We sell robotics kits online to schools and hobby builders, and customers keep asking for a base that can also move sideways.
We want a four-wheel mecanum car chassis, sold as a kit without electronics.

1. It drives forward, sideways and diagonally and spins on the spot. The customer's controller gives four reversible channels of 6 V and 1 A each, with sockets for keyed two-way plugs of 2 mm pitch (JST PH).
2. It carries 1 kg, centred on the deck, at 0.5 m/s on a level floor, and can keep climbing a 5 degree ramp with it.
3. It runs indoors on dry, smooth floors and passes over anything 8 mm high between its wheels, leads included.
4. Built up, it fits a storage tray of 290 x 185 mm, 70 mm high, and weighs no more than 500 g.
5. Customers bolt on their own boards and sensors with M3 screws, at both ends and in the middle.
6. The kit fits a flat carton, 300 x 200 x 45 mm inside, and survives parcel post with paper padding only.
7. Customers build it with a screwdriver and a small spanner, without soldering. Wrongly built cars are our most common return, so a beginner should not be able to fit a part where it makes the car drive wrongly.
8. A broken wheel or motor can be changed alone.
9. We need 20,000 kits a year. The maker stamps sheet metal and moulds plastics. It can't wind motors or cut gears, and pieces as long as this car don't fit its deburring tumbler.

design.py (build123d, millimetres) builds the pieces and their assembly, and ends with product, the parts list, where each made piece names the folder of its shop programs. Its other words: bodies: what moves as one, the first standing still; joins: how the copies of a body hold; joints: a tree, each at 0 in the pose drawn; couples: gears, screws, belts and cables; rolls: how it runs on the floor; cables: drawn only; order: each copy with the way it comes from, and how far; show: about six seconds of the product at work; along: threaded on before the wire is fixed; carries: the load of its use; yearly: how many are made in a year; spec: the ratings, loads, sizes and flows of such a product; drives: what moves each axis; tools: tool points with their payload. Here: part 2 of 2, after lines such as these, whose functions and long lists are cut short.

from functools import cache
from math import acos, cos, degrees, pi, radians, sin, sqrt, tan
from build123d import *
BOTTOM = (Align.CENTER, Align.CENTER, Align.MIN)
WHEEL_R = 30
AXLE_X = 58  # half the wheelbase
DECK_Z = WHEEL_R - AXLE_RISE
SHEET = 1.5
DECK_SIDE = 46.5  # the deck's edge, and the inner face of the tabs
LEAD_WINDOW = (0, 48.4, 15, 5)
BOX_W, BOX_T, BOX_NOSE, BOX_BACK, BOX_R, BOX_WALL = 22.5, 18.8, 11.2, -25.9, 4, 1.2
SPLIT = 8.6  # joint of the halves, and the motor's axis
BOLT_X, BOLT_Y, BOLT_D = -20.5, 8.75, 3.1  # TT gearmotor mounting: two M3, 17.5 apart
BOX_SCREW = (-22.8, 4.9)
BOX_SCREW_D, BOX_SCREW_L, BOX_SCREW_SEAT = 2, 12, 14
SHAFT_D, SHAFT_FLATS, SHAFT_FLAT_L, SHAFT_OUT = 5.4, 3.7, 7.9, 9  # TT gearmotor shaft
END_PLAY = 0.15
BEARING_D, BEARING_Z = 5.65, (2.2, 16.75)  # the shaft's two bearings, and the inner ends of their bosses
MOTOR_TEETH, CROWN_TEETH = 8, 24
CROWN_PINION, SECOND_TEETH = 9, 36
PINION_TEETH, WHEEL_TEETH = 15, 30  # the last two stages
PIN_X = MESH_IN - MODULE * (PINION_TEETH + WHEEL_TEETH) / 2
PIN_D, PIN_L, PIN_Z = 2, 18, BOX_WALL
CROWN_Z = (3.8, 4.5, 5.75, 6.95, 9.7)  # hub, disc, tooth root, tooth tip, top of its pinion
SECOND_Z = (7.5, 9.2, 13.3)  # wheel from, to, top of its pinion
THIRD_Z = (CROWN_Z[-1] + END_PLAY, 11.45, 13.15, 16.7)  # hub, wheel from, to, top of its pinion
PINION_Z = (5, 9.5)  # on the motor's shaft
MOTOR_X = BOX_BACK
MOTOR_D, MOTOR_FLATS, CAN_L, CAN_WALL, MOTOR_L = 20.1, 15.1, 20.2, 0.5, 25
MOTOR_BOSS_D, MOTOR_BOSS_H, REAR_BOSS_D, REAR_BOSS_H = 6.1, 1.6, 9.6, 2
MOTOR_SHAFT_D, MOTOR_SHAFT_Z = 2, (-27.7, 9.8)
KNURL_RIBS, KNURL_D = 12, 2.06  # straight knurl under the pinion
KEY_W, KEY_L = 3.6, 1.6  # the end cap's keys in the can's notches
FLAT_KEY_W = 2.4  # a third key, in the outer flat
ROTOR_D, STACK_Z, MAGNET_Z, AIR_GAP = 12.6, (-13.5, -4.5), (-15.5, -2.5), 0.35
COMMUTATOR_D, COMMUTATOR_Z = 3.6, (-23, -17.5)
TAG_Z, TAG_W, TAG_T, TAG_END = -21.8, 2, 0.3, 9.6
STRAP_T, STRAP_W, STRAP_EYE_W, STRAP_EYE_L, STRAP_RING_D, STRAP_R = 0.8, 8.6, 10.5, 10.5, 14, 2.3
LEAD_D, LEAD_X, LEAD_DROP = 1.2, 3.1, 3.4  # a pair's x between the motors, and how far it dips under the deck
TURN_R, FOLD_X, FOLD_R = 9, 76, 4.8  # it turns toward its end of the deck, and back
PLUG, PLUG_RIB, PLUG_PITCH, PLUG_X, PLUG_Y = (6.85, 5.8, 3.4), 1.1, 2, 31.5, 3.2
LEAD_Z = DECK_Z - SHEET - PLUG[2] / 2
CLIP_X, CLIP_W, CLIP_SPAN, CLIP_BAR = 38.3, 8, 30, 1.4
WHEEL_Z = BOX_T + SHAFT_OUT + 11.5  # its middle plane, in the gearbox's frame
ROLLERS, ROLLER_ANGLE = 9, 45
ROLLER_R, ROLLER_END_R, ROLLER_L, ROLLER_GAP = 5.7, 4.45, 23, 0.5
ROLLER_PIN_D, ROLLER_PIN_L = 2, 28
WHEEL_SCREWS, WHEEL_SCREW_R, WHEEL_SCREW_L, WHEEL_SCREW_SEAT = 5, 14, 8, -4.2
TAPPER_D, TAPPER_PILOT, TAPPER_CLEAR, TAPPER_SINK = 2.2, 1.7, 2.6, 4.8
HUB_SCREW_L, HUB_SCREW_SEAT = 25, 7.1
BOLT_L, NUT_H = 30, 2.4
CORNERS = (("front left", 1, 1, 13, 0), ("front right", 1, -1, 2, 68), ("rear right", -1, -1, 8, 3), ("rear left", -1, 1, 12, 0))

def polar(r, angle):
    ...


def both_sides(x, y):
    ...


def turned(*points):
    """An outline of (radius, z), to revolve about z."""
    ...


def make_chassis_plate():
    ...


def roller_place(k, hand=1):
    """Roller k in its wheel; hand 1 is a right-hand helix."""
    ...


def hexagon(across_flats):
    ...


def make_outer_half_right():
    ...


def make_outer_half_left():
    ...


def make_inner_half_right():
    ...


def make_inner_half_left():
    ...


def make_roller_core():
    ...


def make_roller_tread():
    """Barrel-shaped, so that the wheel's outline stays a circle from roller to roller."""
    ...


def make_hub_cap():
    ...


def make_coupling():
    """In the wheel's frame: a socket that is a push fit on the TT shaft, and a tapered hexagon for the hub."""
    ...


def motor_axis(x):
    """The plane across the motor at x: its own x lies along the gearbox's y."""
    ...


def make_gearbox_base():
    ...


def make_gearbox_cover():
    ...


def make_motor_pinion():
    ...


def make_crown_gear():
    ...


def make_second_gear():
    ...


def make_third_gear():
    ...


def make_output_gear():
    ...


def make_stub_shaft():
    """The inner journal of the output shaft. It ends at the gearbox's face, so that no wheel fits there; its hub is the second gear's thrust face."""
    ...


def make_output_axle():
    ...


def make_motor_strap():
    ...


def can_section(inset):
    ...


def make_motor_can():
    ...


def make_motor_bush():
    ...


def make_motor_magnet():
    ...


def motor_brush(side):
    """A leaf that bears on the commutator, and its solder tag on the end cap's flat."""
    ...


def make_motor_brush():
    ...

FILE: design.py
def make_motor_end_cap():
    with BuildPart() as cap:
        extrude(Pos(0, 0, -CAN_L) * can_section(0), CAN_L - MOTOR_L)
        fillet(cap.edges().group_by(Axis.Z)[0], STRAP_R + 0.1)
        extrude(Pos(0, 0, -CAN_L) * can_section(CAN_WALL), KEY_L)
        with BuildSketch(Plane.XY.offset(KEY_L - CAN_L)):
            Circle(MOTOR_D / 2)
            Rectangle(MOTOR_D, KEY_W, mode=Mode.INTERSECT)
        extrude(amount=CAN_L - KEY_L - MOTOR_L + 1.6)
        with Locations((MOTOR_D / 2, 0, -CAN_L - 2), (-MOTOR_D / 2, 0, -CAN_L - 2)):
            Box(2.4, KEY_W - 1.6, 6.4, mode=Mode.SUBTRACT)  # a groove in each key
        with BuildSketch(Plane.XY.offset(-MOTOR_L)):
            Circle(REAR_BOSS_D / 2)
            with Locations((0, -REAR_BOSS_D / 2)):
                Rectangle(REAR_BOSS_D, 2, mode=Mode.SUBTRACT)
        extrude(amount=-REAR_BOSS_H)
        chamfer(cap.edges().group_by(Axis.Z)[0], 0.3)
        extrude(Pos(0, 0, 1.6 - MOTOR_L) * can_section(2.2), MOTOR_L, mode=Mode.SUBTRACT)
        Cylinder(MOTOR_SHAFT_D / 2 + 0.02, 3 * MOTOR_L, mode=Mode.SUBTRACT)
        with Locations((0, MOTOR_FLATS / 2, -CAN_L)):
            Box(FLAT_KEY_W, CAN_WALL, KEY_L, align=(Align.CENTER, Align.MAX, Align.MIN))
        for side in (1, -1):
            with Locations((side * (COMMUTATOR_D + MOTOR_D) / 2, -MOTOR_FLATS / 2, TAG_Z)):
                Box(MOTOR_D, 2 * (TAG_T + 0.1), TAG_W, mode=Mode.SUBTRACT)
            add(motor_brush(side), mode=Mode.SUBTRACT)
    return cap.part


POLE_W, COIL = 2, (2, 4.7, 5.6, 2)  # the pole's arm; a coil's inner and outer radius, width and overhang


def make_motor_rotor():
    with BuildPart() as rotor:
        with BuildSketch(Plane.XY.offset(STACK_Z[0])):
            Circle(ROTOR_D / 2)
            Circle(ROTOR_D / 2 - 0.75, mode=Mode.SUBTRACT)
            with PolarLocations(ROTOR_D / 2, 3, start_angle=60):
                Rectangle(4, 1.6, mode=Mode.SUBTRACT)
            with PolarLocations(ROTOR_D / 4, 3):
                Rectangle(ROTOR_D / 2 - 0.8, POLE_W)
            Circle(COIL[0] - 0.1)
        extrude(amount=STACK_Z[1] - STACK_Z[0])
        with Locations((0, 0, MOTOR_SHAFT_Z[0])):
            Cylinder(MOTOR_SHAFT_D / 2, MOTOR_SHAFT_Z[1] - MOTOR_SHAFT_Z[0], align=BOTTOM)
        chamfer(rotor.edges().group_by(Axis.Z)[0] + rotor.edges().group_by(Axis.Z)[-1], 0.3)
        with BuildSketch(Plane.XY.offset(PINION_Z[0] + 0.3)):
            with PolarLocations(KNURL_D / 2 - 0.2, KNURL_RIBS):
                RegularPolygon(0.2, 4)
        extrude(amount=PINION_Z[1] - PINION_Z[0] - 0.6)
        with Locations((0, 0, STACK_Z[1])):
            Cylinder(COIL[0] - 0.3, MOTOR_BOSS_H - CAN_WALL - 2.2 - END_PLAY - STACK_Z[1], align=BOTTOM)  # thrust collar
    return rotor.part


def make_motor_winding():
    """Three coils and the commutator."""
    inner, outer, width, overhang = COIL
    stack = STACK_Z[1] - STACK_Z[0]
    with BuildPart() as winding:
        for k in range(3):
            with BuildSketch(Plane.YZ.rotated((0, 0, 120 * k)).offset(inner)):
                with Locations((0, sum(STACK_Z) / 2)):
                    RectangleRounded(width, stack + 2 * overhang, overhang)
                    Rectangle(POLE_W, stack, mode=Mode.SUBTRACT)
            extrude(amount=outer - inner)
        revolve(turned((0, COMMUTATOR_Z[0]), (COMMUTATOR_D / 2, COMMUTATOR_Z[0]), (COMMUTATOR_D / 2, COMMUTATOR_Z[1]), (3.2, COMMUTATOR_Z[1]),
                       (3.2, STACK_Z[0] - overhang + 0.3), (0, STACK_Z[0] - overhang + 0.3)), Axis.Z)
        Cylinder(MOTOR_SHAFT_D / 2, 3 * MOTOR_L, mode=Mode.SUBTRACT)
    return winding.part


# ---------------------------------------------------------------- Bought: screws, nuts, pins, plugs and clips

def pan_screw(d, length, head_d, head_h, point):
    """A pan head screw with a cross recess; point is the radius and length of its tip."""
    with BuildPart() as screw:
        with BuildSketch(Plane.XZ):
            with BuildLine():
                Polyline((0.3 * head_d, head_h), (0, head_h), (0, -length), (point[0], -length), (d / 2, point[1] - length), (d / 2, 0), (head_d / 2, 0), (head_d / 2, 0.45 * head_h))
                RadiusArc((head_d / 2, 0.45 * head_h), (0.3 * head_d, head_h), -0.3 * head_d)
            make_face()
        revolve(axis=Axis.Z)
        for plane in (Plane.XZ, Plane.YZ):
            with BuildSketch(plane):
                Polygon((-0.1 * d, 0.3 * head_h), (0.1 * d, 0.3 * head_h), (0.27 * head_d, head_h), (-0.27 * head_d, head_h), align=None)
            extrude(amount=0.11 * d, both=True, mode=Mode.SUBTRACT)
    return screw.part


def tapping_screw(d, length):
    return pan_screw(d, length, 1.9 * d, 0.83 * d, (0.2, 0.8 * d))


def make_motor_bolt():
    return pan_screw(3, BOLT_L, 5.6, 2.4, (1.15, 0.36))


def make_gearbox_screw():
    return tapping_screw(BOX_SCREW_D, BOX_SCREW_L)


def make_wheel_screw():
    return tapping_screw(TAPPER_D, WHEEL_SCREW_L)


def make_hub_screw():
    return tapping_screw(TAPPER_D, HUB_SCREW_L)


def make_nut():
    with BuildPart() as nut:
        extrude(hexagon(5.5), NUT_H)
        revolve(turned((1.5, 0), (2.7, 0), (3.2, 0.34), (3.2, NUT_H - 0.34), (2.7, NUT_H), (1.5, NUT_H)), Axis.Z, mode=Mode.INTERSECT)
    return nut.part


def dowel_pin(d, length):
    with BuildPart() as pin:
        Cylinder(d / 2, length, align=BOTTOM)
        chamfer(pin.edges().filter_by(GeomType.CIRCLE), 0.2)
    return pin.part


def make_gear_pin():
    return dowel_pin(PIN_D, PIN_L)


def make_roller_pin():
    return dowel_pin(ROLLER_PIN_D, ROLLER_PIN_L)


def make_lead_plug():
    """JST PH housing, two ways of 2 mm pitch, with its key rib; the leads enter at y = 0."""
    length, width, height = PLUG
    with BuildPart() as plug:
        Box(width, length, height, align=(Align.CENTER, Align.MAX, Align.CENTER))
        with Locations((0, -1.5, -height / 2)):
            Box(1.2, length - 2.5, 2 * PLUG_RIB, align=(Align.CENTER, Align.MAX, Align.CENTER))
        with Locations((PLUG_PITCH / 2, -length, 0), (-PLUG_PITCH / 2, -length, 0)):
            Box(0.8, 4, 0.8, mode=Mode.SUBTRACT)
        with Locations((PLUG_PITCH / 2, 0, 0), (-PLUG_PITCH / 2, 0, 0)):
            Box(LEAD_D + 0.2, 6, LEAD_D + 0.6, mode=Mode.SUBTRACT)
    return plug.part


def make_lead_clip():
    """A self-adhesive base, and a bar on a film hinge that latches over the leads; the tape lies on z = 0."""
    base = DECK_Z - SHEET - LEAD_Z - LEAD_D / 2
    height, end = base + LEAD_D + CLIP_BAR, CLIP_SPAN / 2
    with BuildPart() as clip:
        with BuildSketch(Plane.YZ) as side:
            Rectangle(CLIP_SPAN + 4, height, align=(Align.CENTER, Align.MAX))
            fillet(side.vertices().group_by(Axis.Y)[0], 1)
            with Locations((0, -base - LEAD_D / 2)):
                Rectangle(CLIP_SPAN, LEAD_D, mode=Mode.SUBTRACT)
                with Locations((-end, 0)):
                    Circle(LEAD_D / 2, mode=Mode.SUBTRACT)  # the hinge
            with Locations((end, -height)):
                Rectangle(3.5, 0.8, align=(Align.MIN, Align.MIN))  # the latch's thumb tab
        extrude(amount=CLIP_W / 2, both=True)
    return clip.part


# ---------------------------------------------------------------- Where the pieces stand

def meshed(angle, teeth, toward, mate_teeth):
    """The angle of a gear that meshes with one at this angle, and lies in that direction from it."""
    return toward + 180 - (180 - (toward - angle) * teeth) / mate_teeth


class Corner:
    """The frames of one drive and its wheel."""

    def __init__(self, index, name, along, side, angle, cap_angle):
        self.index, self.name, self.along, self.side, self.hand = index, name, along, side, along * side
        self.box = Plane(origin=(along * AXLE_X, side * (DECK_SIDE - BOX_T), WHEEL_R), x_dir=(along, 0, 0), z_dir=(0, side, 0)).location
        third = meshed(angle, WHEEL_TEETH, 180, PINION_TEETH)
        second = meshed(third, WHEEL_TEETH, 0, PINION_TEETH)
        crown = meshed(second, SECOND_TEETH, 180, CROWN_PINION)
        self.shaft = self.box * Rot(0, 0, angle)
        self.third = self.box * Pos(PIN_X, 0, 0) * Rot(0, 0, third)
        self.second = self.box * Rot(0, 0, second)
        self.crown = self.box * Pos(PIN_X, 0, 0) * Rot(0, 0, crown)
        self.motor = self.box * motor_axis(MOTOR_X).location
        self.rotor = self.motor * Rot(0, 0, 270 + 180 / MOTOR_TEETH - (crown - 180) * CROWN_TEETH / MOTOR_TEETH)
        self.wheel = self.shaft * Pos(0, 0, WHEEL_Z)
        self.cap = self.wheel * Rot(0, 0, cap_angle - angle)
        self.rollers = [self.wheel * roller_place(k, self.hand) for k in range(ROLLERS)]

    def one(self, piece):
        return f"{piece}-{self.index + 1}"

    def many(self, piece, count):
        return [f"{piece}-{self.index * count + k + 1}" for k in range(count)]

    def half(self, which):
        return f"{which} half {'right' if self.hand > 0 else 'left'}-{self.index // 2 + 1}"


corners = [Corner(index, *row) for index, row in enumerate(CORNERS)]
OVER = Rot(180, 0, 0)

if __name__ == "__main__":
    base, cover, strap = make_gearbox_base(), make_gearbox_cover(), make_motor_strap()
    pinion, crown, second, third = make_motor_pinion(), make_crown_gear(), make_second_gear(), make_third_gear()
    output, stub, axle, gear_pin = make_output_gear(), make_stub_shaft(), make_output_axle(), make_gear_pin()
    can, bush, magnet, end_cap, brush = make_motor_can(), make_motor_bush(), make_motor_magnet(), make_motor_end_cap(), make_motor_brush()
    rotor, winding, plug, clip = make_motor_rotor(), make_motor_winding(), make_lead_plug(), make_lead_clip()
    outer_right, inner_right, outer_left, inner_left = make_outer_half_right(), make_inner_half_right(), make_outer_half_left(), make_inner_half_left()
    core, tread, roller_pin, cap, coupling = make_roller_core(), make_roller_tread(), make_roller_pin(), make_hub_cap(), make_coupling()
    bolt, nut, box_screw, wheel_screw, hub_screw = make_motor_bolt(), make_nut(), make_gearbox_screw(), make_wheel_screw(), make_hub_screw()
    assembly = Compound(children=[
        Pos(0, 0, DECK_Z) * make_chassis_plate(),  # Chassis plate-1
        *[c.box * base for c in corners],  # Gearbox base
        *[c.box * cover for c in corners],  # Gearbox cover
        *[c.box * Pos(x, y, BOX_SCREW_SEAT) * box_screw for c in corners for x, y in both_sides(*BOX_SCREW)],  # Gearbox screw
        *[c.box * Pos(PIN_X, 0, PIN_Z) * gear_pin for c in corners],  # Gear pin
        *[c.crown * crown for c in corners],  # Crown gear
        *[c.second * second for c in corners],  # Second gear
        *[c.third * third for c in corners],  # Third gear
        *[c.shaft * output for c in corners],  # Output gear
        *[c.shaft * axle for c in corners],  # Output axle
        *[c.shaft * stub for c in corners],  # Stub shaft
        *[c.motor * can for c in corners],  # Motor can
        *[c.motor * bush for c in corners],  # Motor bush
        *[c.motor * Rot(0, 0, a) * magnet for c in corners for a in (0, 180)],  # Motor magnet
        *[c.motor * end_cap for c in corners],  # Motor end cap
        *[c.motor * Pos(0, 0, TAG_Z) * Rot(0, a, 0) * Pos(0, 0, -TAG_Z) * brush for c in corners for a in (0, 180)],  # Motor brush
        *[c.rotor * rotor for c in corners],  # Motor rotor
        *[c.rotor * winding for c in corners],  # Motor winding
        *[c.rotor * pinion for c in corners],  # Motor pinion
        *[c.box * strap for c in corners],  # Motor strap
        *[c.box * Pos(x, y, BOX_T + SHEET) * bolt for c in corners for x, y in both_sides(BOLT_X, BOLT_Y)],  # Motor bolt
        *[c.box * Pos(x, y, -NUT_H) * nut for c in corners for x, y in both_sides(BOLT_X, BOLT_Y)],  # Nut
        *[c.wheel * coupling for c in corners],  # Coupling
        *[c.wheel * outer_right for c in corners if c.hand > 0],  # Outer half right
        *[c.wheel * OVER * inner_right for c in corners if c.hand > 0],  # Inner half right
        *[c.wheel * outer_left for c in corners if c.hand < 0],  # Outer half left
        *[c.wheel * OVER * inner_left for c in corners if c.hand < 0],  # Inner half left
        *[c.wheel * Pos(*polar(WHEEL_SCREW_R, k * 360 / WHEEL_SCREWS), WHEEL_SCREW_SEAT) * OVER * wheel_screw for c in corners for k in range(WHEEL_SCREWS)],  # Wheel screw
        *[place * Pos(0, 0, -ROLLER_PIN_L / 2) * roller_pin for c in corners for place in c.rollers],  # Roller pin
        *[place * core for c in corners for place in c.rollers],  # Roller core
        *[place * tread for c in corners for place in c.rollers],  # Roller tread
        *[c.cap * cap for c in corners],  # Hub cap
        *[c.wheel * Pos(0, 0, HUB_SCREW_SEAT) * hub_screw for c in corners],  # Hub screw
        *[Pos(c.along * PLUG_X, c.side * PLUG_Y, LEAD_Z) * Rot(0, 0, -90 * c.along) * plug for c in corners],  # Lead plug
        *[Pos(end * CLIP_X, 0, DECK_Z - SHEET) * clip for end in (1, -1)],  # Lead clip
    ])

YELLOW, BOX_YELLOW = "#f9c20a plastic", "#f7dc12 plastic"
GEARMOTOR = "TT gearmotor 48:1, brushed DC motor 130, 6 V, 200 rpm, 0.08 N m and 1 A at stall, shaft on the pip's side only, strap on the flats"


def made(name, material, finish, **more):
    return {name: {"folder": name.lower().replace(" ", "_"), "material": material, "finish": finish, **more}}


def gearmotor_part(name, material, finish, grams, **more):
    return {name: {"bought": GEARMOTOR, "material": material, "finish": finish, "grams": grams, **more}}


gearmotor = {
    **gearmotor_part("Gearbox base", "ABS", BOX_YELLOW, 3.1),
    **gearmotor_part("Gearbox cover", "ABS", BOX_YELLOW, 3.2),
    **gearmotor_part("Gearbox screw", "steel", "zinc steel", 0.4, threads=[{"male": True, "d": BOX_SCREW_D, "pitch": -0.8, "from": [0, 0, 0], "to": [0, 0, -BOX_SCREW_L]}]),
    **gearmotor_part("Gear pin", "steel", "steel", 0.45),
    **gearmotor_part("Motor pinion", "PA6", "white plastic", 0.05),
    **gearmotor_part("Crown gear", "acetal (POM)", "white plastic", 0.4),
    **gearmotor_part("Second gear", "acetal (POM)", "white plastic", 0.75),
    **gearmotor_part("Third gear", "acetal (POM)", "white plastic", 0.6),
    **gearmotor_part("Output gear", "acetal (POM)", "white plastic", 1),
    **gearmotor_part("Stub shaft", "acetal (POM)", "white plastic", 0.25),
    **gearmotor_part("Output axle", "steel", "nickel", 0.65),
    **gearmotor_part("Motor strap", "PP", "clear", 0.35, flexible=True),
    **gearmotor_part("Motor can", "steel", "zinc steel", 5.4),
    **gearmotor_part("Motor bush", "bronze", "bronze", 0.3),
    **gearmotor_part("Motor magnet", "ferrite", "dark grey paint", 2),
    **gearmotor_part("Motor end cap", "nylon", "black plastic", 1),
    **gearmotor_part("Motor brush", "phosphor bronze", "copper", 0.08),
    **gearmotor_part("Motor rotor", "steel", "steel", 4.5),
    **gearmotor_part("Motor winding", "copper", "copper", 2.2),
}
PAIRED = ("Gearbox screw", "Motor magnet", "Motor brush")
pieces = {
    **made("Chassis plate", "aluminium 5052-H32", "aluminium"),
    **made("Coupling", "acetal (POM)", "white plastic"),
    **made("Outer half right", "ABS", YELLOW),
    **made("Inner half right", "ABS", YELLOW),
    **made("Outer half left", "ABS", YELLOW),
    **made("Inner half left", "ABS", YELLOW),
    **made("Roller core", "PP", "black plastic"),
    **made("Roller tread", "TPE", "black rubber"),
    **made("Hub cap", "ABS", "black plastic"),
    **gearmotor,
    "Lead plug": {"bought": "JST PH plug, 2 ways, 2 A, crimped on the motor's leads", "material": "nylon", "finish": "white plastic", "grams": 0.15},
    "Lead clip": {"bought": f"self-adhesive flat cable clamp, {CLIP_SPAN} wide, reopenable", "material": "nylon", "finish": "white plastic", "grams": 0.8},
    "Roller pin": {"bought": f"ISO2338 {ROLLER_PIN_D}x{ROLLER_PIN_L}"},
    "Wheel screw": {"bought": f"TAPPING {TAPPER_D}x{WHEEL_SCREW_L}"},
    "Hub screw": {"bought": f"TAPPING {TAPPER_D}x{HUB_SCREW_L}"},
    "Motor bolt": {"bought": f"ISO7045 M3x{BOLT_L}", "finish": "nickel"},
    "Nut": {"bought": "ISO4032 M3", "finish": "nickel"},
}


def point(frame, x=0, y=0, z=0):
    return [round(v, 4) for v in (frame * Pos(x, y, z)).position]


def way(frame, x=0, y=0, z=1):
    return [round(v, 6) for v in (frame * Pos(x, y, z)).position - frame.position]


def hinge(name, on, frame, z=0):
    return {"name": name, "type": "hinge", "on": on, "moves": name, "at": point(frame, z=z), "axis": way(frame)}


def put(copies, direction, travel):
    return {"put": copies if isinstance(copies, list) else [copies], "from": direction, "travel": travel}


def lead(c, tag):
    """From a solder tag, between the two motors of that side and down through the ear's window; then out through a clip, and back through it to its plug. tag: 1 upper, -1 lower."""
    x, y, off = AXLE_X + MOTOR_X + TAG_Z, DECK_SIDE - BOX_T + SPLIT - MOTOR_FLATS / 2, -tag * PLUG_PITCH / 2
    lane, window, low = LEAD_X + off, LEAD_WINDOW[1], DECK_Z - SHEET - LEAD_DROP
    out, middle = PLUG_Y + 2 * FOLD_R, PLUG_Y + FOLD_R
    start = [((x, y + 0.1 - LEAD_D / 2, WHEEL_R + tag * (TAG_END - 1.3)), (-1, 0, 0))]
    bend = [((lane, y + 5, WHEEL_R + 1), (0, 1, -1))] if tag > 0 else [((lane, y + 6, DECK_Z + 4.5), (0, 1, 0))]
    down = [((lane, window - 4.5, DECK_Z + 4.5), (0, 1, -0.2 if tag > 0 else 0)), ((lane, window, DECK_Z - SHEET / 2), (0, 0, -1)), ((lane, window - 4.5, low), (0, -1, 0))]
    fold = [((lane, out + TURN_R), (0, -1)), ((LEAD_X + TURN_R, out + off), (1, 0)), ((FOLD_X, out + off), (1, 0)),
            ((FOLD_X + FOLD_R + off, middle), (0, -1)), ((FOLD_X, PLUG_Y - off), (-1, 0)), ((PLUG_X - 2, PLUG_Y - off), (-1, 0))]
    path = start + bend + down + [((*p, LEAD_Z), (*d, 0)) for p, d in fold]
    return {"d": LEAD_D, "finish": "red plastic" if tag == c.hand else "black plastic",  # red on the same tag of every gearmotor
            "through": [["chassis", [c.along * p[0], c.side * p[1], p[2]], [c.along * d[0], c.side * d[1], d[2]]] for p, d in path]}


bodies, joins, joints, couples, drives, gearmotors, wheels, fitting = {"chassis": ["Chassis plate-1"]}, [], [], [], [], [], [], []
for c in corners:
    wheel, one, many = f"{c.name} wheel", c.one, c.many
    pins, cores, treads = (many(piece, ROLLERS) for piece in ("Roller pin", "Roller core", "Roller tread"))
    out, inward = way(c.box), way(c.box, z=-1)

    bodies[wheel] = [*map(one, ("Output gear", "Output axle", "Stub shaft", "Coupling", "Hub cap", "Hub screw")), c.half("Outer"), c.half("Inner"), *many("Wheel screw", WHEEL_SCREWS), *pins]
    bodies[f"{c.name} rotor"] = [*map(one, ("Motor rotor", "Motor winding", "Motor pinion"))]
    bodies.update({f"{c.name} {gear.lower()}": [one(gear)] for gear in ("Third gear", "Second gear", "Crown gear")})
    joints += [hinge(wheel, "chassis", c.shaft, BEARING_Z[1]), hinge(f"{c.name} third gear", "chassis", c.third, THIRD_Z[2]), hinge(f"{c.name} second gear", "chassis", c.second, SECOND_Z[1]),
               hinge(f"{c.name} crown gear", "chassis", c.crown, CROWN_Z[2]), hinge(f"{c.name} rotor", "chassis", c.rotor)]
    for k, place in enumerate(c.rollers):
        bodies[f"{c.name} roller {k + 1}"] = [cores[k], treads[k]]
        joints.append(hinge(f"{c.name} roller {k + 1}", wheel, place))
        joins.append([treads[k], cores[k], "overmould"])
    joins += [[one("Coupling"), one("Output gear"), "press"], [one("Coupling"), c.half("Inner"), "press"]]
    couples += [{"follows": f"{c.name} third gear", "drive": wheel, "ratio": -WHEEL_TEETH / PINION_TEETH, "between": [one("Third gear"), one("Output gear")]},
                {"follows": f"{c.name} second gear", "drive": f"{c.name} third gear", "ratio": -WHEEL_TEETH / PINION_TEETH, "between": [one("Second gear"), one("Third gear")]},
                {"follows": f"{c.name} crown gear", "drive": f"{c.name} second gear", "ratio": -SECOND_TEETH / CROWN_PINION, "between": [one("Crown gear"), one("Second gear")]},
                {"follows": f"{c.name} rotor", "drive": f"{c.name} crown gear", "ratio": -CROWN_TEETH / MOTOR_TEETH, "between": [one("Motor pinion"), one("Crown gear")]}]
    drives.append({"joint": wheel, "by": [one("Motor can"), one("Motor rotor")], "rated": 0.025, "peak": 0.08, "speed": 1200})

    gearmotors.append({"group": f"{c.name} gearmotor", "steps": [{"put": [copy for piece in gearmotor for copy in many(piece, 2 if piece in PAIRED else 1)]}]})
    wheels += [{"group": f"{c.name} roller {k + 1}", "steps": [{"put": [cores[k]]}, put(treads[k], way(place), ROLLER_L + 2)]} for k, place in enumerate(c.rollers)]
    # The inner half's seats pinch the pins, which stand there by themselves; the rollers slide down them, and the outer half's funnels catch their free ends and shut them in
    wheels.append({"group": wheel, "steps": [
        {"put": [c.half("Inner")]}, put(pins, out, 25), *(put(f"@{c.name} roller {k + 1}", way(place), 45) for k, place in enumerate(c.rollers)),
        put(c.half("Outer"), out, 25), put(many("Wheel screw", WHEEL_SCREWS), inward, 22)]})
    fitting += [{"put": [f"@{c.name} gearmotor"], "path": [[0, -c.side * (SHAFT_OUT + 2), 0], [0, 0, 30]]}, put(many("Motor bolt", 2), out, BOLT_L + 5), put(many("Nut", 2), inward, 12)]
for c in corners:
    fitting += [put(c.one("Coupling"), way(c.box), 15), put(f"@{c.name} wheel", way(c.box), 25), put(c.one("Hub cap"), way(c.box), 15), put(c.one("Hub screw"), way(c.box), HUB_SCREW_L + 10)]
rollers = [name for name in bodies if " roller " in name]
clips = ["Lead clip-1", "Lead clip-2"]
joins += [[clip, "Chassis plate-1", "glue"] for clip in clips]

product = {
    "name": "Mecanum wheel robot car chassis",
    "yearly": 20000,
    "pieces": pieces,
    "bodies": bodies,
    "joins": joins,
    "joints": joints,
    "couples": couples,
    "drives": drives,
    "tools": [{"on": "Chassis plate-1", "at": [0, 0, DECK_Z], "payload_kg": 1}],
    "carries": [{"on": ["Chassis plate-1"], "newtons": 10}],
    "rolls": {"along": [1, 0, 0], "wheels": [[f"{c.name} wheel", *c.many("Roller tread", ROLLERS)] for c in corners]},
    # One supply rail: 6 V, 0.6 A running and 4 A with all four stalled, from the user's controller, which holds the cells, switch, fuse and sockets and is no part of the kit.
    # There are no brakes, encoders or sensors. Each motor takes one reversible bridge channel of 1 A through its own red and black lead, 26 AWG, about 200 long,
    # soldered to its tags and ending in a keyed plug. The clips keep leads and plugs off the floor and take any pull off the tags. The user opens a clip,
    # brings the spare 100 of each pair up through the T window or the large hole to the controller on the deck, and shuts the clip again
    "cables": [lead(c, tag) for c in corners for tag in (1, -1)],
    "order": [*gearmotors, *wheels, {"put": ["Chassis plate-1"]}, *fitting, put(clips, [0, 0, -1], 8), put([c.one("Lead plug") for c in corners], [0, 0, -1], 8)],
    "show": [{"move": {"roll": 190}, "seconds": 1.3}, {"move": {"roll": -190}, "seconds": 2.2}, {"move": {"roll": 0}, "seconds": 1.3},
             {"move": {roller: 720 for roller in rollers}, "seconds": 1.2}],
    "spec": {"size": [255, 165, 60], "grams": 425, "volts": 6},
}
